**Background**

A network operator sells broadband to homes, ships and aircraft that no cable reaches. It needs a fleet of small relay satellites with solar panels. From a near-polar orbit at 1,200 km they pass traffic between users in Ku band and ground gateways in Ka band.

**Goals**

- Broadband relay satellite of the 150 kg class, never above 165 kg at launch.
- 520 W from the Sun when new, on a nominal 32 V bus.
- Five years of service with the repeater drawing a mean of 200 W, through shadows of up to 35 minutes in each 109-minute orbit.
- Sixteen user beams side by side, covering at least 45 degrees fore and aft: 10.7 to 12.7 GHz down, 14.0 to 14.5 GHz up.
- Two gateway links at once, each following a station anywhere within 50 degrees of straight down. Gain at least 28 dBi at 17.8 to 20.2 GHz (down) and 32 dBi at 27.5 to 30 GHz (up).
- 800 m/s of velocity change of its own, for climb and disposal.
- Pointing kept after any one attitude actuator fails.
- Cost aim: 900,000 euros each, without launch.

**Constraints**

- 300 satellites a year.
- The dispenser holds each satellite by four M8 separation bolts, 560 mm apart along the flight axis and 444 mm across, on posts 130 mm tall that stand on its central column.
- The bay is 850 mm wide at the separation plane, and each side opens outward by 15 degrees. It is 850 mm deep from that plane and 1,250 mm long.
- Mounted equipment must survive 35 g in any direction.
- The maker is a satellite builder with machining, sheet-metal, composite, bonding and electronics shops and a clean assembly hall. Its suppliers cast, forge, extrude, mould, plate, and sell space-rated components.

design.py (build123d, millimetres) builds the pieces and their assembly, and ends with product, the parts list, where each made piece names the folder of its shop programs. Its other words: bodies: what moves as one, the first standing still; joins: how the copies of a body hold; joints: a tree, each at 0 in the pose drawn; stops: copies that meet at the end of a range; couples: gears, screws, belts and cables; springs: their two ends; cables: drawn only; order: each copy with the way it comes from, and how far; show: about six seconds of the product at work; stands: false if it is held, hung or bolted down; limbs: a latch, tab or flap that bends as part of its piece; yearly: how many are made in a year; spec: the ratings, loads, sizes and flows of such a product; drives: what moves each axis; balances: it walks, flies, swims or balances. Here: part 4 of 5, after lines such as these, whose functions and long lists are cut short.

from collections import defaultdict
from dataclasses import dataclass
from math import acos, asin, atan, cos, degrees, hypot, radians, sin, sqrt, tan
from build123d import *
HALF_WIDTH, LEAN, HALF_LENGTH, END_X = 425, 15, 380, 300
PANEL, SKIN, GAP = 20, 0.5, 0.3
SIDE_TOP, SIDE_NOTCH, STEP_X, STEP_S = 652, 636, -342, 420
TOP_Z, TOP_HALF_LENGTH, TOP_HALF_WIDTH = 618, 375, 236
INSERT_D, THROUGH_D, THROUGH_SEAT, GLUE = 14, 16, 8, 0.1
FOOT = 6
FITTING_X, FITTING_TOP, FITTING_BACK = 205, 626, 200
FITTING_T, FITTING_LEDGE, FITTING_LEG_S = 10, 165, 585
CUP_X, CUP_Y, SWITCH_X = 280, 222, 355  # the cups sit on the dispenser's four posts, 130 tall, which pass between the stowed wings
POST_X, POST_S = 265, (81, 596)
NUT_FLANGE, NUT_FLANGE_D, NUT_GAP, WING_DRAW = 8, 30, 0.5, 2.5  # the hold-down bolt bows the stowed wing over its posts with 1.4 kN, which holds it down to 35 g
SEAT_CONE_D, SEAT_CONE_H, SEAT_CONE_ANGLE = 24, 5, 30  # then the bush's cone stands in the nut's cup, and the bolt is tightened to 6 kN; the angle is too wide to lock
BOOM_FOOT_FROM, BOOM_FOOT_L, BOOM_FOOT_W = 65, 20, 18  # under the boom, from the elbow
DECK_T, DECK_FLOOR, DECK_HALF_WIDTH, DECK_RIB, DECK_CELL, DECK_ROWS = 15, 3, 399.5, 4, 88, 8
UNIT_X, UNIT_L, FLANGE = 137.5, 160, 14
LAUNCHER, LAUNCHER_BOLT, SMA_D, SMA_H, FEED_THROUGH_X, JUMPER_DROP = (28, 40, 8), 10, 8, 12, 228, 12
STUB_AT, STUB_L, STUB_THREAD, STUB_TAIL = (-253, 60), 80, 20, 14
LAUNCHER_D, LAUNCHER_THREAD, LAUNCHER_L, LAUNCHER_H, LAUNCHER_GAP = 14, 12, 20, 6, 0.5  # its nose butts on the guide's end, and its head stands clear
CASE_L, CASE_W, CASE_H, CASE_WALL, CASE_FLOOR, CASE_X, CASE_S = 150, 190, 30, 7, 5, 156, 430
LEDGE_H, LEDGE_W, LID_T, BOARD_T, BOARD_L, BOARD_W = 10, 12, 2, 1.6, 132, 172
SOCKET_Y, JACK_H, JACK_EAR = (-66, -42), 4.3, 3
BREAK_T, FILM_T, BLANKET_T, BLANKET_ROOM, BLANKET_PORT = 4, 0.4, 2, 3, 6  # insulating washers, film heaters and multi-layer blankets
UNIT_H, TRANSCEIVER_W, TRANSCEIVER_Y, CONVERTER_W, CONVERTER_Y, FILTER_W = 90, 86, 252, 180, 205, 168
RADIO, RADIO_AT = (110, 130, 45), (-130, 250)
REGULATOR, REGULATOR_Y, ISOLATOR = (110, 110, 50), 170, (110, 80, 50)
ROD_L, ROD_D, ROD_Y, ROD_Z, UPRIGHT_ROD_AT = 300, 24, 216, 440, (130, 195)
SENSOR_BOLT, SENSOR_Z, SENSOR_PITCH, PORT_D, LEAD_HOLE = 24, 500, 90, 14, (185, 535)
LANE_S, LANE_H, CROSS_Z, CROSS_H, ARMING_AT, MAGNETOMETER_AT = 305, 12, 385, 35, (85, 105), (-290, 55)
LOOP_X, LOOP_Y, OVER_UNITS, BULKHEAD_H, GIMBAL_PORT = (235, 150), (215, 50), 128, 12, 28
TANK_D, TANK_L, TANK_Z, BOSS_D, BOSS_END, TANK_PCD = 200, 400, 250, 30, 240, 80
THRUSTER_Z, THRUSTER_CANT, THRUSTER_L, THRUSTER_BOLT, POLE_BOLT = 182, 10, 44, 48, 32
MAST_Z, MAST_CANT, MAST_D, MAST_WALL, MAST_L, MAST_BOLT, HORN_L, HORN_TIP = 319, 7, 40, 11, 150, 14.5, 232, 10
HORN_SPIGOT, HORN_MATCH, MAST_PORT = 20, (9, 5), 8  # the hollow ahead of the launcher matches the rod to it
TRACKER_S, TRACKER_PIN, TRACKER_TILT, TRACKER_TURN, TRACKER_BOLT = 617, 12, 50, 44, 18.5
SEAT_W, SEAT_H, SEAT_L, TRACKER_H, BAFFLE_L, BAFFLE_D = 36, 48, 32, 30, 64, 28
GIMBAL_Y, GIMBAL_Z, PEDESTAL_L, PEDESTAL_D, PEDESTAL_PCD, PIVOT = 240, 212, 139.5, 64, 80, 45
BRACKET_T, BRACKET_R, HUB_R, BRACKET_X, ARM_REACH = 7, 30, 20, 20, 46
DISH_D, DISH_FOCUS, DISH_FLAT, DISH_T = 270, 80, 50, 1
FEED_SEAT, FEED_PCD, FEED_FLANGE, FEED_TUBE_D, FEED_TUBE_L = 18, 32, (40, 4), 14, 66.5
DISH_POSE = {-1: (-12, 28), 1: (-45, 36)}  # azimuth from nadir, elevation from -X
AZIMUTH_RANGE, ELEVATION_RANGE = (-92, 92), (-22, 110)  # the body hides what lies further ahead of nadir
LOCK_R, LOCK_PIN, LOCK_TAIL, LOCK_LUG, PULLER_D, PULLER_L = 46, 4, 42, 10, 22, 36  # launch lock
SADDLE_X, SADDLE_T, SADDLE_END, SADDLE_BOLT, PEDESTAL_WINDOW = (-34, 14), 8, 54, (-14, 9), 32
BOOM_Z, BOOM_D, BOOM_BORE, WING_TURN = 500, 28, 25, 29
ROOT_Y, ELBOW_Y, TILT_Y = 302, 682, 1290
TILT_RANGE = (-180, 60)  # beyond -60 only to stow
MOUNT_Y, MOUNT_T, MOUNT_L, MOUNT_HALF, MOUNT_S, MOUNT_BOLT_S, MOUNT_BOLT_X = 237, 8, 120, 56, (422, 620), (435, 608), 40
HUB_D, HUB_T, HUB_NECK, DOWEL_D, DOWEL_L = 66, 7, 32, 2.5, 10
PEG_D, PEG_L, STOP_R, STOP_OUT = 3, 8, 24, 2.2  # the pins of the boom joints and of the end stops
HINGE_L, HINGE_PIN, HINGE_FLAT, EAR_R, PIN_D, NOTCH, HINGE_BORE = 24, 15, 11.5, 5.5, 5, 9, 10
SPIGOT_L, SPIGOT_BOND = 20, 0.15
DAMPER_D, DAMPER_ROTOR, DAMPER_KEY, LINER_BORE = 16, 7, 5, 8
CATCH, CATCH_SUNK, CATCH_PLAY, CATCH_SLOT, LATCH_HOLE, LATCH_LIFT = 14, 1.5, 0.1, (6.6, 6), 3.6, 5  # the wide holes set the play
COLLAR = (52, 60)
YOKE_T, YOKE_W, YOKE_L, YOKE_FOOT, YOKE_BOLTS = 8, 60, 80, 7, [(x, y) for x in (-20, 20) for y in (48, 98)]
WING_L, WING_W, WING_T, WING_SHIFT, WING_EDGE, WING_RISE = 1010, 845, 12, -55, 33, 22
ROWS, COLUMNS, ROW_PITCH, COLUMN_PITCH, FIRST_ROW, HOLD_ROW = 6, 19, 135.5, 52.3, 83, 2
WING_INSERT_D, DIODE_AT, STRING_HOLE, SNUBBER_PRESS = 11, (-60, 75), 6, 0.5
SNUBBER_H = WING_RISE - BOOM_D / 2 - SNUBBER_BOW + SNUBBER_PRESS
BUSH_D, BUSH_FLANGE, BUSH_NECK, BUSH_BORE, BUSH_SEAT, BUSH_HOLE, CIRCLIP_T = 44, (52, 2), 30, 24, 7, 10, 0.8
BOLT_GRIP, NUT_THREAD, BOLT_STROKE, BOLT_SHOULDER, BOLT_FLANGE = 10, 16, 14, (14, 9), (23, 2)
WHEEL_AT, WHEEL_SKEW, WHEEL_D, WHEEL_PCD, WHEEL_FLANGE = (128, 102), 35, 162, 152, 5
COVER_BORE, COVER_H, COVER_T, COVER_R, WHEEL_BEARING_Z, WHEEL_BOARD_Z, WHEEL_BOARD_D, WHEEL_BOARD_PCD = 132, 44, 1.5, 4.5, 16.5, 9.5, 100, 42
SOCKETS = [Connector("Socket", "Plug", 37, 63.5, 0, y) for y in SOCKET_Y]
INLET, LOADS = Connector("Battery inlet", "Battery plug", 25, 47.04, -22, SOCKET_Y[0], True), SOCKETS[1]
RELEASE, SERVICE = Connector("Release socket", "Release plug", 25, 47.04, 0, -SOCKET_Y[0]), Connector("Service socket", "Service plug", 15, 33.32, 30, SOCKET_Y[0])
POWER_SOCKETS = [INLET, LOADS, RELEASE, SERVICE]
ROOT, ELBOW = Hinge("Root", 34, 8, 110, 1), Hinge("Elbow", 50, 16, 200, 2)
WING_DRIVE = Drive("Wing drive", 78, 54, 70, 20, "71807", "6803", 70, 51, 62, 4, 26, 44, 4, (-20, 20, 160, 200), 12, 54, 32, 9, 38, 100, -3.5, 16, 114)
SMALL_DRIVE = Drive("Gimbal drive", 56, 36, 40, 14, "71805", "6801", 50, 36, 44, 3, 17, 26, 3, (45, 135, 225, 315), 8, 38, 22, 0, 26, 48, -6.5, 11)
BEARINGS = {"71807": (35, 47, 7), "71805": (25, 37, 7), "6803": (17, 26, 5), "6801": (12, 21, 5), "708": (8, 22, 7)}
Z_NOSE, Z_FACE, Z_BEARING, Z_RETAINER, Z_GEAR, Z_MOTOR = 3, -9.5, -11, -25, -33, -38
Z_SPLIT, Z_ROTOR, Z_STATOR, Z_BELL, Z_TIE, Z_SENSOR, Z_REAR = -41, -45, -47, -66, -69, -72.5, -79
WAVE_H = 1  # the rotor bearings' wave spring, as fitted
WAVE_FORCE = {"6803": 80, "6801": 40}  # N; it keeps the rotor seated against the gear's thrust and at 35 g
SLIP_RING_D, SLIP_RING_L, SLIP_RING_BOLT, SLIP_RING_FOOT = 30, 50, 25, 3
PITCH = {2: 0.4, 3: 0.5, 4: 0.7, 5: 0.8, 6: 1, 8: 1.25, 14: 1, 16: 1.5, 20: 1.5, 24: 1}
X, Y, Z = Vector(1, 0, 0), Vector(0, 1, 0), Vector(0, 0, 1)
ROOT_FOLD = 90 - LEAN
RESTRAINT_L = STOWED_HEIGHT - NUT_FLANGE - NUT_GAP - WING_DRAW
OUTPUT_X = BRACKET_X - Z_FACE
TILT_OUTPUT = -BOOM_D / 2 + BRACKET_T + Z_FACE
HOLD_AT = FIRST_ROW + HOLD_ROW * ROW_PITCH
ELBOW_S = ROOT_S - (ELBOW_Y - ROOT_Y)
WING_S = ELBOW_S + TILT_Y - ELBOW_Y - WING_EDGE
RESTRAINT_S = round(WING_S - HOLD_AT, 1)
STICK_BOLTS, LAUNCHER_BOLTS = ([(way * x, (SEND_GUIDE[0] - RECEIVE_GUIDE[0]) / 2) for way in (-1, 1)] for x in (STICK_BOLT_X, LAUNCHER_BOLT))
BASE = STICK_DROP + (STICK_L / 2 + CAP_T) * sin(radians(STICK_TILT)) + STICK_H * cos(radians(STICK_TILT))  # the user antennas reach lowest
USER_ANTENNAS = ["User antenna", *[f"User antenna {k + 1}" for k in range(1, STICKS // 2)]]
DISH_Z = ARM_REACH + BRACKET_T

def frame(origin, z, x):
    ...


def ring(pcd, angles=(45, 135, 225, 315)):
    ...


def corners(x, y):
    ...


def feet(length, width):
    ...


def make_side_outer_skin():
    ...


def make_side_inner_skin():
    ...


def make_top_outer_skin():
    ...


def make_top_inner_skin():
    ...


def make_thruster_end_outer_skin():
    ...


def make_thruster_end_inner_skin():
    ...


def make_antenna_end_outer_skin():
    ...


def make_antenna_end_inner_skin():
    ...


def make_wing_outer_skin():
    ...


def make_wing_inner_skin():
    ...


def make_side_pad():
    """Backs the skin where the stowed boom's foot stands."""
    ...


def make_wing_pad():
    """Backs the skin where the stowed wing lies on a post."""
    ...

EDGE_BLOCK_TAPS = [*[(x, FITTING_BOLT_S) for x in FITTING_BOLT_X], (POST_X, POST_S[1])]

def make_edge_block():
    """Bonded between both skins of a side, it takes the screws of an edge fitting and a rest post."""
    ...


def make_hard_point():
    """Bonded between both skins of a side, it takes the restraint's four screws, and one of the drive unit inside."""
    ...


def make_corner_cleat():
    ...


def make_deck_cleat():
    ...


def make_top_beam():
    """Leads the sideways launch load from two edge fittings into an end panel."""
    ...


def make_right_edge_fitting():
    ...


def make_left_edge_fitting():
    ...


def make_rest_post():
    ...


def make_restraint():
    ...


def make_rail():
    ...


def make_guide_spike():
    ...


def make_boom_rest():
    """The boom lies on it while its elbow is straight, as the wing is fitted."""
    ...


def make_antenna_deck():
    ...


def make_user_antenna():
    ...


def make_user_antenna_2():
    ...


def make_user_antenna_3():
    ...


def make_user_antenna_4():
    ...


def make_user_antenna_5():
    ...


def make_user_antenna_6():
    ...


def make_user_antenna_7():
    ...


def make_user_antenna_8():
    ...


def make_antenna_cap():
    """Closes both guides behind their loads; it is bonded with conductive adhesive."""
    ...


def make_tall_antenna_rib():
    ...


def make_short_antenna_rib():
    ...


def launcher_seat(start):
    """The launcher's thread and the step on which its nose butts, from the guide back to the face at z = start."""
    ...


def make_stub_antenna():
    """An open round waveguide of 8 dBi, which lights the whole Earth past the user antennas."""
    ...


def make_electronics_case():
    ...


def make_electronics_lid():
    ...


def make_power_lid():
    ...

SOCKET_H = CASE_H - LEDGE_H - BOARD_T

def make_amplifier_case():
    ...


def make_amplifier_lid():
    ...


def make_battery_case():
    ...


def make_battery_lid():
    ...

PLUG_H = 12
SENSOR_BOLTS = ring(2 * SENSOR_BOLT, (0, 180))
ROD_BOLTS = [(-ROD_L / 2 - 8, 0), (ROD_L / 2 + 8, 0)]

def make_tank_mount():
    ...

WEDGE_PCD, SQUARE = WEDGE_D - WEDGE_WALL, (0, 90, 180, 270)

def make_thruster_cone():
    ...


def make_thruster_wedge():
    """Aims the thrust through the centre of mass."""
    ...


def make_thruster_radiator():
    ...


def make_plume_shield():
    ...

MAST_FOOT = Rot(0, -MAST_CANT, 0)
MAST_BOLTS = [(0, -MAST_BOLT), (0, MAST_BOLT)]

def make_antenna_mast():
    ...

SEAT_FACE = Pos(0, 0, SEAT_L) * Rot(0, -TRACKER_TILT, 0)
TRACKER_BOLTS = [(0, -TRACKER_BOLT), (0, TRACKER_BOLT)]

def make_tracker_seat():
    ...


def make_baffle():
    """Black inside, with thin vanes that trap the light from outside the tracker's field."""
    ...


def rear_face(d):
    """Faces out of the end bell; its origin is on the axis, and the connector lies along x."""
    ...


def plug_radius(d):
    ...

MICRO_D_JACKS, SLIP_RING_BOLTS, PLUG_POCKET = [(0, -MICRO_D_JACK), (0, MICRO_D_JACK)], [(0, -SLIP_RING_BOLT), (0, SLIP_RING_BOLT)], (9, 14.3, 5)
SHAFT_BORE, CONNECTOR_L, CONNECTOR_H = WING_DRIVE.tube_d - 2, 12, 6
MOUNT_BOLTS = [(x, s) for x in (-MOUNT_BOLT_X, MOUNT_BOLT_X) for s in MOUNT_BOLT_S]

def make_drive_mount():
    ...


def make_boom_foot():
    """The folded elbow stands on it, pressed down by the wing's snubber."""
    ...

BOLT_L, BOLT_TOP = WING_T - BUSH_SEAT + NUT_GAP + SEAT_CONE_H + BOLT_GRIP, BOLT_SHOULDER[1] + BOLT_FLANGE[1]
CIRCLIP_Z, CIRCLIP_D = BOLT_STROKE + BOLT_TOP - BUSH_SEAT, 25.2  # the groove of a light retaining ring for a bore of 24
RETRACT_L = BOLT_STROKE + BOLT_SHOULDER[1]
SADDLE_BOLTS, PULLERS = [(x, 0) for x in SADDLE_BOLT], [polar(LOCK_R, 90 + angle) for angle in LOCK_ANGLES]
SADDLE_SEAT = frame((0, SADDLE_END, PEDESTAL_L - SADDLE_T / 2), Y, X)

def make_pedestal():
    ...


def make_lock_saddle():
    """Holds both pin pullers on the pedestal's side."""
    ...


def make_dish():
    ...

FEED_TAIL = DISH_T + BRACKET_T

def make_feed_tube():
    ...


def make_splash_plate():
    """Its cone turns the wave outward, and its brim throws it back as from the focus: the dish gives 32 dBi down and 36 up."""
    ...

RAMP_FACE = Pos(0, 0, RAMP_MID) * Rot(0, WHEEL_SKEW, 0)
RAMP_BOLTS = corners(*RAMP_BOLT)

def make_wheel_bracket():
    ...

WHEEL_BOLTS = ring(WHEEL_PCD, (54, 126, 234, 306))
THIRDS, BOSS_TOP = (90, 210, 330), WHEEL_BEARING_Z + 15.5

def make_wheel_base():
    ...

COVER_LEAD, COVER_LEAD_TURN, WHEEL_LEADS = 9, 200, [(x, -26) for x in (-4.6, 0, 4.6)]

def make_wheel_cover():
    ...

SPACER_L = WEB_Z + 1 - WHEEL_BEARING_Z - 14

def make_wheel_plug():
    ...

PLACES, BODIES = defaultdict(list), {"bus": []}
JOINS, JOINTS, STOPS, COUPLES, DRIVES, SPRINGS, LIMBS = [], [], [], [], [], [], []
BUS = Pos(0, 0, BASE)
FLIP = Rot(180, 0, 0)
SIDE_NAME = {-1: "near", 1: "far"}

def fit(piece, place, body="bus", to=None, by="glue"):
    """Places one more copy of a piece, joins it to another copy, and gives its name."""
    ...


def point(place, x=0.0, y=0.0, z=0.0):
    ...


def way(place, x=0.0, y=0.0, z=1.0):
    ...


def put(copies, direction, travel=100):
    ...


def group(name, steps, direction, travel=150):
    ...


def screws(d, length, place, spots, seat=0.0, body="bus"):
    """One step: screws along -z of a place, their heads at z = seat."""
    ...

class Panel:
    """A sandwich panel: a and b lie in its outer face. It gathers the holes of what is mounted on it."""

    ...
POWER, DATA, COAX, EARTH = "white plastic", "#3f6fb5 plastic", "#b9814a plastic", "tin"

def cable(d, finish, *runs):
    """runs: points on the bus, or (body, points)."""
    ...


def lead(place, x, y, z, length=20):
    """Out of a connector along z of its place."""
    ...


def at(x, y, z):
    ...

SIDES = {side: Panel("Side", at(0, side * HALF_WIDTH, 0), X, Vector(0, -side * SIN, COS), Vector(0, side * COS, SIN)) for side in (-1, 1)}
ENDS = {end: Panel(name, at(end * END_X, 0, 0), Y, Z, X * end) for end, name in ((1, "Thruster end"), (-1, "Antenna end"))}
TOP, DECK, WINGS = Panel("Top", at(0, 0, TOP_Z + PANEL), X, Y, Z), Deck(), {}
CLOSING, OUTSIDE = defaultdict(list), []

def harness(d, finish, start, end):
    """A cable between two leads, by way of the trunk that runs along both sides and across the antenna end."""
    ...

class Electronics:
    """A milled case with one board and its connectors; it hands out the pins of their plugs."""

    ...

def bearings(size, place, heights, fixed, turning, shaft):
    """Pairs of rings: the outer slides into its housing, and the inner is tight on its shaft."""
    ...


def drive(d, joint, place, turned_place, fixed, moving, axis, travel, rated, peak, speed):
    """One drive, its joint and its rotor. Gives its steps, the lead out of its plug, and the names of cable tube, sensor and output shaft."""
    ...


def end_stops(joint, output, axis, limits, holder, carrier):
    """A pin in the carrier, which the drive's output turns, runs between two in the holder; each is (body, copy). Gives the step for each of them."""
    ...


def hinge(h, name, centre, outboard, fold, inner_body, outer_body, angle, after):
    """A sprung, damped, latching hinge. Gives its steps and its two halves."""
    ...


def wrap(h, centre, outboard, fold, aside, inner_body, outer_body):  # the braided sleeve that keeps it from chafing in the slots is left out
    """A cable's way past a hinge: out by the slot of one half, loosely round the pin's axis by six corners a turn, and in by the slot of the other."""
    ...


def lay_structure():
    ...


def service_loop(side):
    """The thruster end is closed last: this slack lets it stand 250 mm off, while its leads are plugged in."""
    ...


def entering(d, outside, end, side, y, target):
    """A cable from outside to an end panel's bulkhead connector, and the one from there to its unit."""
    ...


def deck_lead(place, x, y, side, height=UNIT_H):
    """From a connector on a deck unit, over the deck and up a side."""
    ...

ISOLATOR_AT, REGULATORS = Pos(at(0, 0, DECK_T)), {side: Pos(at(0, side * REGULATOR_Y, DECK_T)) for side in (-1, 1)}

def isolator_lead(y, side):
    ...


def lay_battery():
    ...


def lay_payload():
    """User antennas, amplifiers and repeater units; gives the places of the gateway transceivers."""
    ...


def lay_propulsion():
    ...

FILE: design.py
def lay_wheels():
    for number, (x, y) in enumerate(corners(*WHEEL_AT), 1):
        wheel = f"wheel {number}"
        foot = TOP.inside(x, y, x=Vector(x / abs(x), y / abs(y), 0))
        TOP.mount("Wheel bracket", foot, RAMP_BOLTS)
        place = foot * RAMP_FACE
        up, base, shaft = way(place), fit("Wheel base", place), fit("Wheel shaft", place, wheel)
        rim = fit("Flywheel", place, wheel)
        stator, magnet = fit("Wheel stator", place, to=base), fit("Wheel rotor", place, wheel, rim)
        pairs = bearings("708", place, (WHEEL_BEARING_Z + 7, WHEEL_BEARING_Z), "bus", wheel, shaft)
        upper, lower = [fit("Wheel spacer", place * Pos(0, 0, z), wheel) for z in (WHEEL_BEARING_Z + 14, WHEEL_BEARING_Z - SPACER_L)]
        cover = place * Pos(0, 0, WHEEL_FLANGE + COVER_H) * FLIP
        gland = cover * Rot(0, 0, COVER_LEAD_TURN) * Pos(0, 0, COVER_H - COVER_LEAD)
        mouth = gland * frame((COVER_BORE / 2 + 1 + COVER_T, 0, 0), X, Y)
        # The nut clamps flywheel, spacers and inner rings against the shaft's head, which preloads the matched pair, and is locked with compound.
        steps = [put(base, up), put(fit("Wheel board", place * Pos(0, 0, WHEEL_BOARD_Z)), up, 40), screws(3, 8, place, ring(WHEEL_BOARD_PCD, THIRDS), WHEEL_BOARD_Z + BOARD_T), *[put(pair, -up, 40) for pair in pairs],
                 put([stator, magnet], up, 30), *group(wheel + " rotor", [put(shaft, up), put(rim, -up, 50), put(upper, -up, 40)], up, 50), put(lower, -up, 25),
                 put(fit("Thin nut", place * Pos(0, 0, WHEEL_BEARING_Z - SPACER_L - 4), wheel, shaft), -up, 20), put(fit("Wheel plug", place), -up, 25),
                 put(hood := fit("Wheel cover", cover), up, 60), put(fit("Cover bush", mouth, to=hood), way(mouth), 10), screws(3, 6, place, ring(WHEEL_PCD, SQUARE), WHEEL_FLANGE + COVER_T)]
        TOP.steps += [*group(wheel, steps, up), screws(4, 14, place, WHEEL_BOLTS, WHEEL_FLANGE + COVER_T)]
        JOINTS.append({"name": wheel, "type": "hinge", "on": "bus", "moves": wheel, "at": place.position, "axis": up})
        DRIVES.append({"joint": wheel, "by": [stator, magnet], "rated": 0.06, "peak": 0.1, "speed": 36000, "brake": False})
        start = [point(gland, 46, 0, 1.4), point(gland, 60), point(gland, WHEEL_D / 2 + 14)]
        harness(3, POWER, start + [Vector(start[-1].X, start[-1].Y, BASE + 420), at(x * 0.6, y * 2.1, 345)], POWER_UNIT.pin(LOADS))
        for x_lead, y_lead in WHEEL_LEADS:  # they lean inward, 3 mm clear of the magnet ring, and are potted to the stator
            cable(1.5, POWER, [point(place, x_lead / 2, -21, 18), point(place, x_lead, y_lead, WHEEL_BOARD_Z + BOARD_T)])


def lay_sensors():
    back = ENDS[-1]
    # The magnetometer sits in the corner furthest from the torque rods, over 600 mm from each.
    for piece, panel, spot in (("Sun sensor", back, (-SENSOR_PITCH, SENSOR_Z)), ("Navigation antenna", back, (0, SENSOR_Z)), ("Magnetometer", ENDS[1], MAGNETOMETER_AT), ("Sun sensor", ENDS[1], (-SENSOR_PITCH, SENSOR_Z))):
        place = panel.outside(*spot)
        panel.mount(piece, place, SENSOR_BOLTS)
        panel.hole(place, PORT_D)
        harness(2.5, DATA, lead(place * FLIP, 0, 0, PANEL + 4, 32) + ([] if panel is back else [at(244, max(spot[0], -275), CROSS_Z + (40 if spot[1] > CROSS_Z else -25)), *service_loop(-1)]), COMPUTER.pin(SOCKETS[1]))
    arming = back.outside(*ARMING_AT)
    back.mount("Arming socket", arming, SENSOR_BOLTS)
    back.hole(arming, PORT_D)
    harness(3, POWER, lead(arming * FLIP, 0, 0, PANEL + 4, 32), isolator_lead(6, 1))
    harness(2, POWER, lead(arming * FLIP, 0, 3.5, PANEL + 4, 32), POWER_UNIT.pin(RELEASE))
    back.steps.append(put([fit("Tie post", back.inside(y, CROSS_Z), to=back.inner) for y in (-110, 0, 110)], X, 40))
    for panel, place, via in ((back, back.inside(0, ROD_Z, x=Y), []), (back, back.inside(*UPRIGHT_ROD_AT, x=Z), []), (TOP, TOP.inside(0, ROD_Y, x=-X), [at(-142, 205, 400)])):
        panel.mount("Torque rod", place, ROD_BOLTS)
        harness(2, POWER, lead(place, ROD_L / 2 - 8, 0, ROD_D + 4, 25) + via, COMPUTER.pin(SOCKETS[1]))
    radio = back.inside(*RADIO_AT)
    back.mount("Command radio", radio, feet(*RADIO[:2]))
    port = lambda x, y: lead(radio, x * RADIO[0] / 4, y, RADIO[2] + PLUG_H, 30)
    harness(3, POWER, port(-1, 45), POWER_UNIT.pin(SERVICE))
    harness(2.5, DATA, port(-1, 20), COMPUTER.pin(SOCKETS[0]))
    mast = frame(at(-END_X, 0, MAST_Z), Vector(-cos(radians(MAST_CANT)), 0, -sin(radians(MAST_CANT))), Vector(sin(radians(MAST_CANT)), 0, -cos(radians(MAST_CANT))))
    post = fit("Antenna mast", mast)
    # The mast's screws come from inside, so these two inserts are turned round.
    foot = mast * MAST_FOOT * FLIP * Pos(0, 0, PANEL)
    for spot in MAST_BOLTS:
        back.hole(foot * Pos(*spot), THROUGH_D + GLUE)
        back.inserts["inner"].append(fit("Through insert", foot * Pos(*spot), to=back.core))
    back.port(0, MAST_Z, "Mast bush", MAST_PORT)
    rod = [put(fit("Cone antenna", mast * Pos(0, 0, MAST_L), to=post), way(mast)), put(fit("End launcher", mast * Pos(0, 0, MAST_L - HORN_SPIGOT) * FLIP), -way(mast), 25)]
    back.steps += [put(post, -X), screws(5, 20, foot, MAST_BOLTS, -THROUGH_SEAT), *group("cone antenna", rod, way(mast), 40)]
    cable(2.2, COAX, [point(mast, 0, 0, MAST_L - HORN_SPIGOT - LAUNCHER_H), mast.position, at(-240, 0, MAST_Z), *port(1, 45)[::-1]])
    cable(2.2, COAX, [at(*STUB_AT, STUB_TAIL + LAUNCHER_H), at(*STUB_AT, 135), at(-193, -102, 150), *port(1, -45)[::-1]])
    for side, panel in SIDES.items():
        look = Vector(0, -side * cos(radians(TRACKER_TURN)), sin(radians(TRACKER_TURN)))
        on_fitting = lambda s: panel.inside(-HALF_LENGTH, s, FITTING_T / 2).position
        seat = frame(on_fitting(TRACKER_S), -X, -look)
        head = seat * SEAT_FACE
        fitting = f"{'Left' if side > 0 else 'Right'} edge fitting-{1 if side < 0 else 2}"
        tracker = fit("Star tracker", head)
        OUTSIDE.extend([put(fit("Dowel", frame(on_fitting(TRACKER_S + TRACKER_PIN) + X * 5, -X, Y), to=fitting), -X, 20), put(fit("Tracker seat", seat), -X, 30), screws(5, 16, seat, [(0, 0)], 8),
                        put(tracker, way(head), 40), screws(4, 16, head, TRACKER_BOLTS, 9), put(fit("Baffle", head * Pos(0, 0, TRACKER_H), to=tracker), way(head), 30)])
        down = -1 if way(head, 0, 1, 0).Z > 0 else 1
        entering(2.5, [point(head, -12, down * SEAT_H / 2, 12), point(head, -12, down * (SEAT_H / 2 + 30), 12)], -1, side, -side * 3, COMPUTER.pin(SOCKETS[1]))
        for end in (-1, 1):
            switch = [at(end * SWITCH_X, side * CUP_Y, FITTING_TOP - 30), at(end * SWITCH_X, side * CUP_Y, LEAD_HOLE[1])]
            entering(2, switch, end, side, side * 2, isolator_lead(18 + 4 * end, side))
        for x in (-2, 2):  # one to each heater of the release nut
            harness(2, POWER, lead(panel.outside(WING_SHIFT, RESTRAINT_S) * FLIP, x, 0, 48 - RESTRAINT_L, RESTRAINT_L + 45), POWER_UNIT.pin(RELEASE))


def lay_dish(side, transceiver):
    name, panel = SIDE_NAME[side], ENDS[-1]
    turret, dish = f"{name} turret", f"{name} dish"
    azimuth, elevation = DISH_POSE[side]
    toward = Vector(0, sin(radians(azimuth)), -cos(radians(azimuth)))
    aim, level = toward * sin(radians(elevation)) - X * cos(radians(elevation)), toward.cross(X)
    foot = frame(at(-END_X, side * GIMBAL_Y, GIMBAL_Z), -X, -Y)
    first = frame(point(foot, 0, 0, PEDESTAL_L - BRACKET_T - Z_FACE), -X, Z * -side)
    bracket = frame(first.position, -X, level * -side)
    pivot = point(bracket, 0, 0, PIVOT)
    arm = frame(pivot, aim, level * -side)
    second = frame(point(arm, OUTPUT_X), level * -side, X)
    second_out = frame(second.position, way(second), aim)
    swing, nod = ([limit - pose for limit in limits] for limits, pose in ((AZIMUTH_RANGE, azimuth), (ELEVATION_RANGE, elevation)))
    drives = [drive(SMALL_DRIVE, f"{name} azimuth", first, bracket, "bus", turret, X, {"range": swing}, 3, 8, 5),
              drive(SMALL_DRIVE, f"{name} elevation", second, second_out, turret, dish, level, {"range": nod}, 3, 8, 5)]
    for (steps, _, hose, sensor, _), place, fixed, moving in zip(drives, (first, second), ("bus", turret), (turret, dish)):
        rear = place * Pos(0, 0, Z_REAR) * FLIP
        steps.append(put([fit("Rotary joint stator", rear, fixed, sensor), fit("Rotary joint rotor", rear, moving, hose)], way(rear), 30))
    mirror = arm * Pos(0, 0, DISH_Z + DISH_T)
    feed = fit("Feed tube", mirror, dish)
    reflector = [put(carrier := fit("Dish arm", arm, dish), aim), put(fit("Dish", mirror, dish), aim), put(feed, aim), screws(3, 12, mirror, ring(FEED_PCD), FEED_FLANGE[1], dish),
                 put(cone := fit("Feed cone", mirror * Pos(0, 0, FEED_TUBE_L), dish, feed), aim, 25), put(fit("Splash plate", mirror * Pos(0, 0, FEED_TUBE_L), dish, cone), aim, 10),
                 put(fit("End launcher", arm * Pos(0, 0, ARM_REACH) * FLIP, dish), -aim, 25), put(fit("Hub bush", second_out * Pos(0, 0, BRACKET_T), dish, carrier), way(second), 10)]
    column, angle = fit("Pedestal", foot), fit("Gimbal bracket", bracket, turret)
    swing_pins, swing_lug = end_stops(f"{name} azimuth", bracket, X, swing, ("bus", column), (turret, angle))
    nod_pins, nod_lug = end_stops(f"{name} elevation", second_out, level, nod, (turret, angle), (dish, carrier))
    window, pullers = foot * frame((0, PEDESTAL_D / 2, PEDESTAL_WINDOW), Y, X), [foot * Pos(*spot, PEDESTAL_L - SADDLE_T) for spot in PULLERS]
    stand = [put(column, -X), swing_pins, put(fit("Cable bush", window, to=column), way(window), 10), *group(f"{name} azimuth drive", drives[0][0], X, 130), screws(3, 10, foot, ring(SMALL_DRIVE.mount_pcd), PEDESTAL_L - 3.2)]
    lock = [*group(f"{name} lock", [put(fit("Lock saddle", foot), -X), put([fit("Pin puller", puller) for puller in pullers], X, 15)], Z, 60), screws(3, 30, foot * SADDLE_SEAT, SADDLE_BOLTS)]
    panel.connector("Gimbal connector", foot, GIMBAL_PORT)
    OUTSIDE.extend([*group(f"{name} pedestal", stand, -X), panel.bolt(foot, ring(PEDESTAL_PCD)), *lock, *group(turret, [put(angle, -X), swing_lug, nod_pins], -X, 40), screws(3, 12, bracket, ring(SMALL_DRIVE.out_pcd), BRACKET_T, turret),
                    put(fit("Hub bush", bracket * Pos(0, 0, BRACKET_T), turret, angle), -X, 10),
                    *group(f"{name} elevation drive", drives[1][0], -way(second), 60), screws(3, 10, second, ring(SMALL_DRIVE.mount_pcd), Z_FACE + BRACKET_T - 3.2, turret),
                    *group(dish, [*reflector, nod_lug], way(second), 30), screws(3, 12, second_out, ring(SMALL_DRIVE.out_pcd), BRACKET_T, dish)])
    rear = OUTPUT_X + Z_REAR - 18
    cable(2.2, COAX, lead(transceiver, -UNIT_L / 4, 0, UNIT_H + PLUG_H) + [point(foot, 0, 0, -100), point(foot, 0, 0, -PANEL - 4)])
    cable(2.2, COAX, [point(foot, 0, 0, BULKHEAD_H), point(first, 0, 0, Z_REAR - 18)])
    cable(2.2, COAX, (turret, [point(bracket, 0, 0, Z_REAR + 12), point(bracket, 0, 0, 13), point(bracket, rear - 12, 0, 13), point(bracket, rear - 12, 0, PIVOT), point(bracket, rear, 0, PIVOT)]))
    cable(2.2, COAX, (dish, [point(arm, x, -side * y, z) for x, y, z in ((rear + 30, 0, 0), (47, 0, 0), (47, 31, 0), (47, 31, 32), (0, 31, 32), (0, 0, 32), (0, 0, ARM_REACH - LAUNCHER_H))]))
    for d, y, source in ((3, -9, DRIVE_UNITS[side].pin(SOCKETS[1])), (3, 9, DRIVE_UNITS[side].pin(SOCKETS[1])), (2, -4.5, POWER_UNIT.pin(RELEASE)), (2, 4.5, POWER_UNIT.pin(RELEASE))):
        harness(d, POWER, source, lead(foot * FLIP, 0, y, PANEL + 4, 61))
    plug = drives[0][1]
    x, y, _ = (foot.inverse() * Pos(plug[0])).position * 9 / plug_radius(SMALL_DRIVE)
    cable(3, POWER, lead(foot, x, y, BULKHEAD_H, 8) + plug[::-1])
    way_out = lambda x, y: [point(foot, x, 9, BULKHEAD_H), point(foot, x, 9, PEDESTAL_WINDOW), point(foot, x, y, PEDESTAL_WINDOW)]
    cable(3, POWER, way_out(-1.5, 72) + [point(foot, 0, 90, 85)], (turret, [point(bracket, -100, 0, -10), *drives[1][1][::-1]]))
    for x, puller in zip((2, 0), pullers):
        cable(1.6, POWER, way_out(x, LOCK_R) + lead(puller * FLIP, 0, 0, PULLER_L)[::-1])


def lay_wing(side):
    name, panel, out = SIDE_NAME[side], SIDES[side], Y * side
    hub, inner, outer, wing = (f"{name} {link}" for link in ("hub", "inner boom", "outer boom", "wing"))
    along, sun = Vector(cos(radians(WING_TURN)), 0, -sin(radians(WING_TURN))), Vector(sin(radians(WING_TURN)), 0, cos(radians(WING_TURN)))
    on_axis = lambda y, u=0.0: at(0, side * y, BOOM_Z) + along * u

    # Rotation drive behind the opening
    first, first_out = frame(on_axis(MOUNT_Y - Z_FACE), out, X), frame(on_axis(MOUNT_Y - Z_FACE), out, along)
    steps, plug, hose, _, shaft = drive(WING_DRIVE, f"{name} rotation", first, first_out, "bus", hub, Y, {}, 4.25, 20, 2)
    rear, nose = first * rear_face(WING_DRIVE), first_out * Pos(0, 0, Z_NOSE)
    steps += [put([fit("Slip ring stator", rear), fit("Slip ring rotor", rear, hub, hose)], -out, 30), screws(3, 8, rear, SLIP_RING_BOLTS, SLIP_RING_FOOT), put(outlet := fit("Root socket", nose, hub, shaft), out, 20)]
    panel.steps += [put(fit("Drive mount", BUS * Rot(0, 0, 0 if side > 0 else 180)), -panel.out), panel.bolt(panel.inside(0, 0), MOUNT_BOLTS, MOUNT_T),
                    *group(f"{name} rotation drive", steps, -out, 60), screws(5, 14, first * FLIP, ring(WING_DRIVE.mount_pcd), FOOT - Z_FACE)]

    # Boom, which folds in a Z
    socket = fit("Root hub", first_out, hub)
    level = {f"{name} rotation": -WING_TURN}
    root_steps, root_in, root_out = hinge(ROOT, f"{name} root", on_axis(ROOT_Y), out, -sun, hub, inner, ROOT_FOLD, level)
    elbow_steps, elbow_in, elbow_out = hinge(ELBOW, f"{name} elbow", on_axis(ELBOW_Y), out, sun, inner, outer, 180, {**level, f"{name} root latch": LATCH_LIFT, f"{name} root": ROOT_FOLD})
    tubes = [fit("Inner boom tube", frame(on_axis(ROOT_Y + HINGE_L), out, along), inner, root_out), fit("Outer boom tube", frame(on_axis(ELBOW_Y + HINGE_L), out, along), outer, elbow_out)]
    JOINS.extend([[root_in, socket, "glue"], [elbow_in, tubes[0], "glue"]])
    shoe = fit("Boom foot", frame(on_axis(ELBOW_Y - BOOM_FOOT_FROM), out, sun.cross(out)), inner, tubes[0])
    STOPS.extend([{"joint": f"{name} root", "at": ROOT_FOLD, "between": [shoe, panel.outer]}, {"joint": f"{name} elbow", "at": 180, "between": [elbow_in, elbow_out]}])
    tip = frame(on_axis(TILT_Y), along.cross(out), along)
    head = fit("Tip fitting", tip, outer, tubes[1])
    tip_steps = [put(head, out), put(fit("Tip liner", frame(on_axis(TILT_Y - COLLAR[1] - SPIGOT_L), -out, along), outer, head), -out, 35)]

    def pegs(y, body, spigot, r=BOOM_D / 2):
        return [put(fit("Peg", frame(on_axis(y, hand * (r - PEG_L)), along * hand, out), body, spigot, "press"), along * hand, 15) for hand in (-1, 1)]

    reach = HINGE_L + SPIGOT_L / 2
    pinning = [*pegs(ROOT_Y - reach, hub, root_in, HUB_NECK / 2), *pegs(ROOT_Y + reach, inner, root_out), *pegs(ELBOW_Y - reach, inner, elbow_in), *pegs(ELBOW_Y + reach, outer, elbow_out),
               *pegs(TILT_Y - COLLAR[1] - SPIGOT_L / 2, outer, head)]
    boom = [put(socket, out), *root_steps, put(tubes[0], out, 40), *elbow_steps, put(tubes[1], out, 40), *group(f"{name} tip", tip_steps, out, 40), *pinning, put(shoe, -sun, 20)]

    # Tilt drive and wing
    second = frame(on_axis(TILT_Y, TILT_OUTPUT), -along, out)
    tilt_steps, tilt_plug, hose, *_ = drive(SMALL_DRIVE, f"{name} tilt", second, second, outer, wing, out.cross(sun), {"range": list(TILT_RANGE), "after": level}, 4.25, 17, 1)
    tilt_steps.append(put(fit("Tube bush", second * Pos(0, 0, Z_REAR) * FLIP, wing, hose), along, 15))
    sheet = WINGS[side] = Panel("Wing", on_axis(TILT_Y + WING_EDGE, WING_SHIFT) + sun * (WING_RISE + WING_T), along, out, sun, WING_T, wing)
    yoke = frame(on_axis(TILT_Y, TILT_OUTPUT - YOKE_T / 2), sun, out.cross(sun))
    back = yoke * Pos(0, 0, WING_RISE) * Rot(0, 180, 0)
    sheet.pot(back, YOKE_BOLTS, "Wing insert", WING_INSERT_D)
    sheet.splice("Wing core patch")
    sheet.hole(sheet.outside(0, HOLD_AT), BUSH_D + GLUE)
    rows = [FIRST_ROW + k * ROW_PITCH for k in range(ROWS)]
    strings = [fit("Cell string with gap" if k == HOLD_ROW else "Cell string", frame(sheet.outside(0, y).position, sun, along * (-1) ** k), wing, sheet.outer) for k, y in enumerate(rows)]
    for x in (-POST_X, POST_X):
        for s in POST_S:
            sheet.pad("Wing pad", x - WING_SHIFT, WING_S - s)
    seat, slide = sheet.outside(0, HOLD_AT) * Pos(0, 0, -BUSH_SEAT), f"{name} bolt"
    bush, spring = fit("Hold-down bush", sheet.outside(0, HOLD_AT), wing, sheet.patch), fit("Bolt spring", seat, wing)
    bolt, clip = fit("Hold-down bolt", seat * Pos(0, 0, BOLT_STROKE), slide), fit("Bolt clip", sheet.outside(0, HOLD_AT) * Pos(0, 0, CIRCLIP_Z), wing, bush, "snap")
    JOINTS.append({"name": slide, "type": "slide", "on": wing, "moves": slide, "at": seat.position, "axis": -sun, "range": [0, BOLT_STROKE]})
    STOPS.extend([{"joint": slide, "at": 0, "between": [bolt, clip]}, {"joint": slide, "at": BOLT_STROKE, "between": [bolt, bush]}])
    SPRINGS.append({"copy": spring, "from": [wing, seat.position], "to": [slide, point(seat, 0, 0, RETRACT_L)]})
    arm = fit("Yoke", yoke, wing)
    tilt_pins, tilt_lug = end_stops(f"{name} tilt", second, out.cross(sun), TILT_RANGE, (outer, head), (wing, arm))
    snubber = fit("Snubber", sheet.inside(-WING_SHIFT, WING_S - ELBOW_S - BOOM_FOOT_FROM), wing, sheet.inner)
    sheet.steps += [put(bush, sun, 20), put(strings, sun, 10), put([fit("Diode block", sheet.inside(*DIODE_AT), wing, sheet.inner), snubber], -sun, 20), put(spring, sun, 35), put(bolt, sun, 40), put(clip, sun, 10),
                    put(arm, -sun, 30), screws(4, 12, back, YOKE_BOLTS, YOKE_FOOT - 4, wing), put(fit("Hub bush", second * Pos(0, 0, YOKE_T), wing, arm), -along, 10), tilt_lug]
    behind = lambda u, y, depth: sheet.inside(u, y, depth).position
    for k, y in enumerate(rows):
        for end in (-1, 1):
            u, lane = end * (COLUMNS - 1) / 2 * COLUMN_PITCH, DIODE_AT[0] + end * (4 + 2.5 * k)
            sheet.port(u, y + 45, "Wing bush", STRING_HOLE)
            cable(1, POWER, (wing, [behind(u, y + 45, -WING_T), behind(u, y + 45, 4.5), behind(lane, y + 45, 2), behind(lane, DIODE_AT[1] + 25, 2)]))
    cable(1, EARTH, (wing, [behind(DIODE_AT[0] + 20, DIODE_AT[1] - 10, 3), point(back, -YOKE_W / 2 * way(back, 1, 0, 0).dot(along), WING_EDGE + DIODE_AT[1] - 10, 3)]))
    hub_screws = [{"put": screws(4, 14, first_out, ring(WING_DRIVE.out_pcd, angles), HUB_T, hub)["put"], "path": [out * 18, along * 8 * hand, out * 80, along * 60 * hand]} for hand, angles in ((1, WING_DRIVE.out_angles[:2]), (-1, WING_DRIVE.out_angles[2:]))]
    OUTSIDE.extend([put(fit("Root plug", nose, hub, outlet, "press"), out, 100), *group(f"{name} boom", [*boom, tilt_pins], out, 100), *hub_screws,
                    *group(f"{name} tilt drive", tilt_steps, along, 60), screws(3, 10, second, ring(SMALL_DRIVE.mount_pcd), Z_FACE + BRACKET_T - 3.2, outer),
                    *group(wing, sheet.build(), -along, 30), screws(3, 12, second, ring(SMALL_DRIVE.out_pcd), YOKE_T, wing)])

    # Both wing cables pass the slip ring and the connector in the rotation drive's shaft, and run inside the boom.
    unit, to_lane = DRIVE_UNITS[side], lambda start: start + [Vector(start[1].X, start[1].Y, BASE + 410), at(start[1].X, side * 215, 345)]
    harness(3, POWER, to_lane(plug), unit.pin(SOCKETS[1]))
    for hand, source in ((1, deck_lead(REGULATORS[side], -REGULATOR[0] / 4, side * 30, side, REGULATOR[2])), (-1, unit.pin(SOCKETS[1]))):
        u = 1.8 * hand
        harness(3, POWER, source, to_lane(lead(rear, 5 * hand, 0, SLIP_RING_L)))
        cable(3, POWER, (hub, [point(first_out, u, 0, Z_REAR - WING_DRIVE.longer + CONNECTOR_L), point(nose, u, 0, -CONNECTOR_L)]))
        runs = [(hub, [point(nose, u, 0, CONNECTOR_H)]), *wrap(ROOT, on_axis(ROOT_Y), out, -sun, along * hand, hub, inner), *wrap(ELBOW, on_axis(ELBOW_Y), out, sun, along * hand, inner, outer)]
        if hand > 0:
            runs += [(outer, [point(tip, u, -36, 0), point(tip, 98, -36, 0), point(tip, 98, 0, 0), point(tip, 66, 0, 0)]),
                     (wing, [point(tip, -22, 0, 0), point(tip, -48, 0, 0), behind(DIODE_AT[0] + 15, 22, 5), behind(DIODE_AT[0] + 15, DIODE_AT[1] - 25, 5)])]
        else:
            runs += [(outer, [point(tip, u, -36, 0), tilt_plug[1] - out * (36 + (tilt_plug[1] - tip.position).dot(out)), *tilt_plug[::-1]])]
        cable(3, POWER, *runs)


lay_structure()
POWER_UNIT, COMPUTER = Electronics("Power board", -1, CASE_X, "Power lid", POWER_SOCKETS), Electronics("Computer board", 1, CASE_X)
DRIVE_UNITS = {side: Electronics("Drive board", side, -CASE_X) for side in (-1, 1)}
lay_battery()
TRANSCEIVERS = lay_payload()
FEED_STUBS = lay_propulsion()
lay_wheels()
lay_sensors()
harness(3, POWER, POWER_UNIT.pin(SERVICE), COMPUTER.pin(SOCKETS[0]))
POWER_UNIT.earth()
for each in (-1, 1):
    harness(3, POWER, POWER_UNIT.pin(LOADS), DRIVE_UNITS[each].pin(SOCKETS[0]))
    harness(2.5, DATA, COMPUTER.pin(SOCKETS[0]), DRIVE_UNITS[each].pin(SOCKETS[0]))
    lay_dish(each, TRANSCEIVERS[each])
    lay_wing(each)

# The harness is laid and plugged through the open ends. What stands outside plugs into the bulkhead connectors and the boom roots.
ORDER = [*DECK.steps, *[step for side, panel in SIDES.items() for step in group(f"{SIDE_NAME[side]} side", panel.build(), panel.out, 300)], *CLOSING["deck"],
         *group("top", TOP.build(), Z, 250), *CLOSING["top"], *[step for end in (-1, 1) for step in group(ENDS[end].name, ENDS[end].build(), X * end, 650) + CLOSING[end]], *OUTSIDE]

# ---------------------------------------------------------------- pieces
BARE, WHITE, GREY, DARK, STEEL, NYLON, FILM = "aluminium", "#e8e4e8 paint", "#aab0ba paint", "#3a3d45 paint", "stainless steel", "#c9b58c plastic", "#c77b1e plastic"

AL6061, AL6063, AL7075, AL5052 = "aluminium 6061-T6", "aluminium 6063-T6", "aluminium 7075-T6", "aluminium 5052-H32"
PIECES = {}
# Paint and anodising are masked at seats, threads and earth points, and where a launcher lies on its user antenna.
# Every screw is set with locking compound; bearings and gears take vacuum grease.


def made(material, finish, *names, **more):
    for name in names:
        PIECES[name] = {"folder": name.lower().replace(" ", "_").replace("-", "_"), "material": material, "finish": finish, **more}


def bought(name, what, grams, material="aluminium", finish=BARE, **more):
    PIECES[name] = {"bought": what, "material": material, "finish": finish, "grams": grams, **more}


def thread(male, d, start, end, x=0.0, y=0.0):
    return {"male": male, "d": d, "pitch": PITCH[d], "from": [x, y, start], "to": [x, y, end]}


def launcher_thread(start):
    return thread(False, LAUNCHER_D, start, launcher_seat(start)[2][1])


made(AL5052, GREY, "Side outer skin", "Thruster end outer skin", "Antenna end outer skin", "Thruster cone", "Plume shield")
made(AL5052, WHITE, "Top outer skin", "Dish")
made(AL5052, "#6a6e78 paint", "Side inner skin", "Thruster end inner skin", "Antenna end inner skin", "Top inner skin")
made(AL5052, BARE, "Electronics lid", "Power lid", "Amplifier lid", "Battery lid", "Wheel cover", "Antenna cap")
made(AL5052, DARK, "Thruster radiator")
made(AL6063, BARE, "Corner cleat", "Deck cleat", "Top beam", "Wheel bracket", "Tall antenna rib", "Short antenna rib", *USER_ANTENNAS)
made(AL6063, DARK, "Drive mount")
for hand, piece in ((1, "Right edge fitting"), (-1, "Left edge fitting")):
    made(AL6063, BARE, piece, threads=[thread(False, 16, FITTING_TOP, TOP_Z - FITTING_T, hand * CUP_X, CUP_Y)])
made(AL6061, BARE, "Antenna deck", threads=[thread(False, STUB_THREAD, 0, DECK_T, *STUB_AT)])
made(AL6061, BARE, "Stub antenna", threads=[thread(True, STUB_THREAD, -3, -STUB_TAIL), launcher_thread(-STUB_TAIL)])
made(AL6061, BARE, "Feed tube", threads=[launcher_thread(-FEED_TAIL)])
made(AL6061, BARE, "Wheel base", threads=[thread(False, 24, 0, 10)])
made(AL6061, BARE, "Wheel plug", threads=[thread(True, 24, 0.5, 8)])
made(AL6061, BARE, "Electronics case", "Amplifier case", "Battery case", "Tank mount", "Thruster wedge", "Antenna mast", "Splash plate", "Restraint", "Pedestal", "Tracker seat")
made(AL6061, BARE, "Edge block", threads=[thread(False, 5, SKIN - PANEL / 2, PANEL / 2 - SKIN, x - FITTING_X, s - SIDE_NOTCH) for x, s in EDGE_BLOCK_TAPS])
made(AL6061, BARE, "Hard point", "Side pad", "Wing pad", "Lock saddle", "Boom foot")
made(AL6061, "#7d808a paint", "Baffle", inside="black paint")
made(AL6061, GREY, "Rail", "Guide spike", "Boom rest")
made(AL6061, "#7d808a paint", "Rest post", threads=[thread(True, 5, -2, -10)])
made(AL7075, BARE, "Root hinge half", "Elbow hinge half", "Tip fitting", "Yoke", "Gimbal bracket", "Dish arm", *[f"Gimbal drive {part}" for part in ("housing", "retainer", "motor housing", "end bell")])
made(AL7075, DARK, "Root hub", *[f"Wing drive {part}" for part in ("housing", "retainer", "motor housing", "end bell")])
made("titanium grade 2", "titanium", "Hold-down bush")
made("titanium grade 2", "titanium", "Separation cup", threads=[thread(True, 16, -3, -16), thread(False, 8, 0, -16)])
made("stainless steel 303", STEEL, "Flywheel", "Wheel shaft", "Wheel spacer", *[f"{d.name} {part}" for d in (WING_DRIVE, SMALL_DRIVE) for part in ("output shaft", "rotor shaft")])
made("stainless steel 304", STEEL, *[f"{d.name} {part} shim" for d in (WING_DRIVE, SMALL_DRIVE) for part in ("shaft", "housing")])
made("stainless steel 316", STEEL, "Thruster tube", "Fill tube", "Tank tube", "Wing drive cable tube", "Gimbal drive cable tube")
made("stainless spring steel 301", STEEL, "Latch", flexible=True)
made("stainless spring steel 301", STEEL, "Root hinge spring", "Elbow hinge spring")
made("stainless steel 304", STEEL, "Bolt spring")
made("copper", "tin", "Cell link")
made("PPSU", "#c4c6cc plastic", "Feed cone")
made("PPSU", "#c4c6cc plastic", "Cone antenna", threads=[launcher_thread(-HORN_SPIGOT)])
made("FR4", "green plastic", "Power board", "Computer board", "Drive board", "Wheel board")

for piece, grams, finish in (("Side", 565, GREY), ("Top", 420, WHITE), ("Thruster end", 490, GREY), ("Antenna end", 490, GREY), ("Wing", 700, GREY)):
    bought(f"{piece} core", f"perforated aluminium honeycomb 3/16-5056, 50 kg/m3, with film adhesive, cut for the {piece.lower()} panel", grams, finish=finish)
for piece, grams in (("Side", 80), ("Wing", 32)):
    bought(f"{piece} core patch", f"perforated aluminium honeycomb 1/8-5056, 130 kg/m3, with film and foaming adhesive, cut for the {piece.lower()} panel's hold-down", grams, finish=GREY)
for face in ("outer", "inner"):
    bought(f"Wing {face} skin", f"high-modulus carbon laminate 0.5 mm with a white insulating film, cut for the wing's {face} face", 690, "carbon fibre", WHITE)
bought("Blind insert", "potted blind insert NAS1832 M5", 7, threads=[thread(False, 5, 0, -14)])
bought("Wing insert", "potted blind insert NAS1832 M4", 3, threads=[thread(False, 4, 0, -10.5)])
bought("Through insert", "potted through insert NAS1834 for M5", 8)
bought("Release nut", "shape-memory release nut M8 with cup seat and two separate heaters, 10 kN, 28 V 60 W", 120, "titanium", DARK, threads=[thread(False, 8, NUT_FLANGE - SEAT_CONE_H, NUT_FLANGE - SEAT_CONE_H - NUT_THREAD)])
bought("Hold-down bolt", "flanged release bolt M8 in A286, for the release nut", 21, "stainless steel", DARK, threads=[thread(True, 8, -2, -BOLT_L)])
bought("Bolt clip", "light internal circlip for a 24 mm bore, 0.8 thick", 0.9, "stainless steel", STEEL, flexible=True)
bought("Pin puller", "shape-memory pin puller, 4 mm pin, M8 nose, 28 V 15 W", 40, "titanium", BARE, threads=[thread(True, 8, 0, SADDLE_T)])
bought("Snubber", f"fluororubber bumper 20 x {SNUBBER_H:g}", 4.5, "rubber FKM", "black rubber")
bought("Separation switch", "sealed plunger switch M8, 28 V 2 A", 18, "stainless steel", DARK, threads=[thread(True, 8, 0, -18)])
# Hole, bore and length of each bush that keeps a cable from chafing
BUSHES = {"Panel bush": (PORT_D, 11, PANEL), "Mast bush": (MAST_PORT, 5, PANEL - 0.5), "Cover bush": (5, 3.4, 3), "Wing bush": (STRING_HOLE, 4, WING_T - 0.5), "Cable bush": (HINGE_BORE, LINER_BORE, 4), "Tube bush": (SMALL_DRIVE.tube_d - 2, 4.5, 4),
          "Hub bush": (SMALL_DRIVE.spigot_d, 5, 3.5), "Hinge liner": (HINGE_BORE, LINER_BORE, SPIGOT_L - 2), "Tip liner": (HINGE_BORE, LINER_BORE, SPIGOT_L + COLLAR[1] - COLLAR[0])}
for piece, (hole, bore, length) in BUSHES.items():
    bought(piece, f"flanged cable bush {hole:g} x {bore:g} x {length:g}, nylon", round(0.0009 * (hole ** 2 - bore ** 2) * (length + 2), 1), "PA6", NYLON)
for h, case_grams, pin_grams in ((ROOT, 9, 5), (ELBOW, 20, 8)):
    for part, grams in (("case", case_grams), ("rotor", 5)):
        bought(f"{h.name} damper {part}", f"hollow rotary vane damper {DAMPER_D} x {h.damper_l:g}, 5 Nm s/rad, its outside dry-lubricated", grams, "titanium", STEEL)
    bought(f"{h.name} hinge pin", f"grooved clevis pin 5 x {h.width + 2}, ground and dry-lubricated", pin_grams, "stainless steel", STEEL)
bought("Beam spacer", f"spacer 14 x 5.3 x {FITTING_T}, aluminium", 3.5)
for piece, guide in (("Send load", "WR75"), ("Receive load", "WR62")):
    bought(piece, f"absorber wedge for {guide} waveguide", 4, "PPS", "black plastic")
bought("Tie mount", "cable tie mount, nylon", 3, "PA6", NYLON)
bought("Tie post", "cable tie stand-off, nylon", 7, "PA6", NYLON)
bought("Launcher", "twin SMA probe launcher for WR75 and WR62", 32, finish="gold", threads=[thread(False, 3, 0, -LAUNCHER[2], *spot) for spot in LAUNCHER_BOLTS])
bought("Feed-through", "SMA bulkhead feed-through M6", 7, "brass", "gold", threads=[thread(True, 6, 0, -DECK_T)])
bought("End launcher", "Ka-band launcher M14 x 1 with side probe and stepped septum, 2.92 mm coaxial to 11 mm round guide, circular TE11, 17.8 to 30 GHz", 22, "brass", "gold", threads=[thread(True, LAUNCHER_D, 0, -LAUNCHER_THREAD)])
bought("Arming socket", "round umbilical socket, 13 pins, with its arming plug", 70, finish=DARK)
for c in POWER_SOCKETS:
    board_side, cable_side = ("male", "female") if c.male else ("female", "male")
    bought(c.socket, f"D-sub {c.pins} {board_side} board connector, raised, with M3 inserts, 5 A a pin", round(0.35 * c.span), "steel", "gold", threads=[thread(False, 3, SOCKET_H, SOCKET_H - 7, *spot) for spot in c.jacks])
    bought(c.plug, f"D-sub {c.pins} {cable_side} cable plug with backshell, 5 A a pin", round(0.63 * c.span), "steel", "gold")
bought("Jack post", "D-sub jack post M3", 0.8, "stainless steel", STEEL, threads=[thread(True, 3, 0, -LID_T - 5), thread(False, 3, JACK_H, 0.6)])
bought("Bulkhead connector", "keyed round bulkhead connector, 12 pins, mated, 3 A a pin", 16)
bought("Gimbal connector", "keyed round bulkhead connector, 24 pins and one coaxial contact, mated, 3 A a pin", 45)
for part in ("socket", "plug"):
    bought(f"Root {part}", f"keyed micro-circular {part}, 16 pins, 3 A a pin", 2, finish="gold")
for part, grams in (("stator", 112), ("rotor", 7)):
    bought(f"Slip ring {part}", "gold-on-gold slip ring capsule, 2 rings of 10 A and 10 of 2 A", grams, finish=DARK if part == "stator" else STEEL)
bought("Drive plug", "Micro-D 15 connector, mated, 3 A a pin", 6, finish="gold")
bought("Amplifier", "Ku-band solid-state amplifier module with low-noise receiver on its own port, 12 V 10 W", 600, finish="gold")
bought("Frequency converter", "8-channel Ka/Ku frequency converter with 12 V supply, and mute and gain of each channel over CAN, 22 to 38 V 95 W", 3900, finish=DARK)
bought("Filter bank", "16-channel Ka-band multiplexer", 3300)
bought("Gateway transceiver", "Ka-band gateway transceiver, with mute and gain over CAN, 22 to 38 V 20 W", 1900, finish=DARK)
bought("Command radio", "Ka-band command transceiver with CAN and a reset output, 22 to 38 V 10 W", 950, finish=DARK)
bought("Thruster supply", "Hall thruster power unit, 22 to 38 V 330 W", 2600, finish=DARK)
bought("Cell block", "lithium-ion block of 14 cells 18650 in parallel, 3.6 V 42 Ah", 680, "steel", "#3d7f5b plastic")
bought("Battery protection", "9-cell protection and balancing module with thermistors and fuse, 40 A, and a heater output fused at 2 A, reporting cell voltages, temperatures and current over CAN", 190, "FR4", "green plastic")
bought("Battery isolator", "battery isolator, two solid-state switches in series, off until its enable loop closes, 60 V 50 A", 450, finish=DARK)
bought("Array regulator", "peak-power-tracking buck-boost solar charger, 25 to 70 V in, 36.9 V 300 W out, off on a fault, with overvoltage cut-off, reporting array and charge current over CAN", 650, finish=DARK)
bought("Battery heater", "polyimide film heater 28 V 15 W with thermostat and thermal fuse", 12, "PET", FILM)
for piece, grams in (("Tank heater", 22), ("Feed heater", 10)):
    bought(piece, "polyimide film heater 28 V 15 W with thermistor, thermostat and thermal fuse", grams, "PET", FILM)
bought("Line heater", "spiral heater tape 28 V 2 W with thermostat and thermal fuse", 3, "PET", FILM)
for piece, what, grams in (("Tank blanket", "half of the tank", 60), ("Battery blanket", "the battery's top and sides", 65), ("Battery mat", "the battery's floor", 22)):
    bought(piece, f"multi-layer insulation of 10 aluminised films, sewn for {what}", grams, "PET", "gold")
bought("Insulating washer", f"glass-epoxy washer 14 x 5.3 x {BREAK_T}", 1, "FR4", "#b9b47a plastic")
bought("Torque rod", "magnetic torque rod 15 Am2, 28 V 2 W", 750, "copper", DARK)
bought("Sun sensor", "coarse sun sensor, 5 V", 60)
bought("Navigation antenna", "GNSS receiver with patch antenna and serial link, 5 V", 90, finish=WHITE)
bought("Magnetometer", "three-axis magnetometer, 5 V", 90)
bought("Star tracker", "star tracker head, 5 V 1 W", 170, finish="#7d808a paint")
bought("Xenon tank", "wrapped xenon tank 9 l, 180 bar, with its 12 kg of xenon", 15200, "stainless steel 316", "black plastic", threads=[thread(False, 8, BOSS_END, BOSS_END - 18)])  # the material is its liner's
bought("Feed unit", "xenon feed unit with filter, regulator, valves and transducer, 180 bar, 3 mg/s", 1900, "stainless steel 316", STEEL)
bought("Fill valve", "xenon fill and drain valve, 180 bar", 90, "stainless steel 316", STEEL)
bought("Thruster", "Hall thruster, 50 mm channel, 15 mN, 300 W", 1300, "stainless steel 316", "#a5a3a8 paint", threads=[thread(False, 3, THRUSTER_L, THRUSTER_L - 10, x, y) for x, y in corners(POLE_BOLT, POLE_BOLT)])
bought("Inner boom tube", f"carbon tube 28 x 1.5, cut to {ELBOW_Y - ROOT_Y - 2 * HINGE_L} and cross-drilled in line at both ends", 64, "carbon fibre", "#d3d3d8 paint")
bought("Outer boom tube", f"carbon tube 28 x 1.5, cut to {TILT_Y - COLLAR[1] - ELBOW_Y - HINGE_L} and cross-drilled in line at both ends", 102, "carbon fibre", "#d3d3d8 paint")
bought("Cell string", "string of 19 glassed triple-junction solar cells of 30 % on polyimide film, 46 V 1.08 A", 140, "glass", "#46406a plastic")
bought("Cell string with gap", "string of 18 glassed triple-junction solar cells of 30 % on polyimide film, 43.5 V 1.08 A", 133, "glass", "#46406a plastic")
bought("Diode block", "blocking diode block for 6 strings, 100 V 8 A", 45, finish=DARK)
for d, size, motor, sensor, grams in ((WING_DRIVE, 20, "size 23, 28 V 0.8 A 0.3 Nm", "hollow endless potentiometer 10k, 356 deg of track", (55, 25, 50, 190, 75, 25, 6)), (SMALL_DRIVE, 14, "size 15, 28 V 0.7 A 0.22 Nm", "pancake resolver 7 V 10 kHz, 300 ohm, ratio 0.5", (28, 12, 22, 75, 28, 18, 5))):
    gear, stepper = f"strain wave gear set, size {size}, 100:1", f"frameless hybrid stepper motor 1.8 deg, {motor}"
    for part, what, mass in zip(("circular spline", "flexspline", "wave generator", "stator", "rotor", "sensor stator", "sensor rotor"), (gear, gear, gear, stepper, stepper, sensor, sensor), grams):
        bought(f"{d.name} {part}", what, mass, "steel", "copper" if part == "stator" else STEEL)
    bought(f"{d.name} wave spring", f"nested wave spring for a {d.rotor_bearing} bearing, 2 mm high when free, {WAVE_FORCE[d.rotor_bearing]} N at {WAVE_H} mm", 0.3, "stainless steel", STEEL)
for part, grams in (("stator", 14), ("rotor", 3)):
    bought(f"Rotary joint {part}", "Ka-band coaxial rotary joint", grams, "brass", "gold")
for part, grams in (("stator", 95), ("rotor", 85)):
    bought(f"Wheel {part}", "frameless outer-rotor brushless motor, 28 V 2.5 A 0.1 Nm", grams, "steel", "copper" if part == "stator" else STEEL)
for size, grams in (("71807", (11, 18)), ("71805", (8, 13)), ("708", (4, 8))):
    for part, mass in zip(("inner ring", "outer ring"), grams):
        bought(f"Bearing {size} {part}", "angular-contact ball bearing {} x {} x {}, 25 deg, of a pair ground for back-to-back preload".format(*BEARINGS[size]), mass, "stainless steel", STEEL)
PIECES.update({f"Bearing {size} {part} ring": {"bought": f"BEARING {size}"} for size in ("6803", "6801") for part in ("inner", "outer")})
PIECES.update({name: {"bought": "ISO4762 " + name.split()[1]} for name in PLACES if name.startswith("Screw")})
PIECES.update({"Thin nut": {"bought": "ISO4035 M8"}, "Clip": {"bought": "DIN6799 3.2"}})
bought("Dowel", "hardened dowel pin ISO 8734 2.5 m6 x 10", 0.4, "stainless steel", STEEL)
bought("Peg", "hardened dowel pin ISO 8734 3 m6 x 8", 0.45, "stainless steel", STEEL)


def copies(name, piece):
    return [place * piece for place in PLACES[name]]


if __name__ == "__main__":
    assembly = Compound(children=[
        *copies("Side outer skin", make_side_outer_skin()),  # Side outer skin
        *copies("Thruster end outer skin", make_thruster_end_outer_skin()),  # Thruster end outer skin
        *copies("Antenna end outer skin", make_antenna_end_outer_skin()),  # Antenna end outer skin
        *copies("Thruster cone", make_thruster_cone()),  # Thruster cone
        *copies("Plume shield", make_plume_shield()),  # Plume shield
        *copies("Top outer skin", make_top_outer_skin()),  # Top outer skin
        *copies("Wing outer skin", make_wing_outer_skin()),  # Wing outer skin
        *copies("Wing inner skin", make_wing_inner_skin()),  # Wing inner skin
        *copies("Dish", make_dish()),  # Dish
        *copies("Side inner skin", make_side_inner_skin()),  # Side inner skin
        *copies("Thruster end inner skin", make_thruster_end_inner_skin()),  # Thruster end inner skin
        *copies("Antenna end inner skin", make_antenna_end_inner_skin()),  # Antenna end inner skin
        *copies("Top inner skin", make_top_inner_skin()),  # Top inner skin
        *copies("Electronics lid", make_electronics_lid()),  # Electronics lid
        *copies("Power lid", make_power_lid()),  # Power lid
        *copies("Amplifier lid", make_amplifier_lid()),  # Amplifier lid
        *copies("Battery lid", make_battery_lid()),  # Battery lid
        *copies("Wheel cover", make_wheel_cover()),  # Wheel cover
        *copies("Splash plate", make_splash_plate()),  # Splash plate
        *copies("Thruster radiator", make_thruster_radiator()),  # Thruster radiator
        *copies("Corner cleat", make_corner_cleat()),  # Corner cleat
        *copies("Deck cleat", make_deck_cleat()),  # Deck cleat
        *copies("Top beam", make_top_beam()),  # Top beam
        *copies("Edge block", make_edge_block()),  # Edge block
        *copies("Hard point", make_hard_point()),  # Hard point
        *copies("Side pad", make_side_pad()),  # Side pad
        *copies("Wing pad", make_wing_pad()),  # Wing pad
        *copies("Wheel bracket", make_wheel_bracket()),  # Wheel bracket
        *copies("Drive mount", make_drive_mount()),  # Drive mount
        *copies("Right edge fitting", make_right_edge_fitting()),  # Right edge fitting
        *copies("Left edge fitting", make_left_edge_fitting()),  # Left edge fitting
        *copies("Antenna deck", make_antenna_deck()),  # Antenna deck
        *copies("Stub antenna", make_stub_antenna()),  # Stub antenna
        *copies("Wheel base", make_wheel_base()),  # Wheel base
        *copies("Wheel plug", make_wheel_plug()),  # Wheel plug
        *copies("User antenna", make_user_antenna()),  # User antenna
        *copies("User antenna 2", make_user_antenna_2()),  # User antenna 2
        *copies("User antenna 3", make_user_antenna_3()),  # User antenna 3
        *copies("User antenna 4", make_user_antenna_4()),  # User antenna 4
        *copies("User antenna 5", make_user_antenna_5()),  # User antenna 5
        *copies("User antenna 6", make_user_antenna_6()),  # User antenna 6
        *copies("User antenna 7", make_user_antenna_7()),  # User antenna 7
        *copies("User antenna 8", make_user_antenna_8()),  # User antenna 8
        *copies("Antenna cap", make_antenna_cap()),  # Antenna cap
        *copies("Tall antenna rib", make_tall_antenna_rib()),  # Tall antenna rib
        *copies("Short antenna rib", make_short_antenna_rib()),  # Short antenna rib
        *copies("Electronics case", make_electronics_case()),  # Electronics case
        *copies("Amplifier case", make_amplifier_case()),  # Amplifier case
        *copies("Battery case", make_battery_case()),  # Battery case
        *copies("Tank mount", make_tank_mount()),  # Tank mount
        *copies("Thruster wedge", make_thruster_wedge()),  # Thruster wedge
        *copies("Antenna mast", make_antenna_mast()),  # Antenna mast
        *copies("Feed tube", make_feed_tube()),  # Feed tube
        *copies("Restraint", make_restraint()),  # Restraint
        *copies("Pedestal", make_pedestal()),  # Pedestal
        *copies("Lock saddle", make_lock_saddle()),  # Lock saddle
        *copies("Tracker seat", make_tracker_seat()),  # Tracker seat
        *copies("Baffle", make_baffle()),  # Baffle
        *copies("Rail", make_rail()),  # Rail
        *copies("Guide spike", make_guide_spike()),  # Guide spike
        *copies("Boom rest", make_boom_rest()),  # Boom rest
        *copies("Boom foot", make_boom_foot()),  # Boom foot
        *copies("Rest post", make_rest_post()),  # Rest post
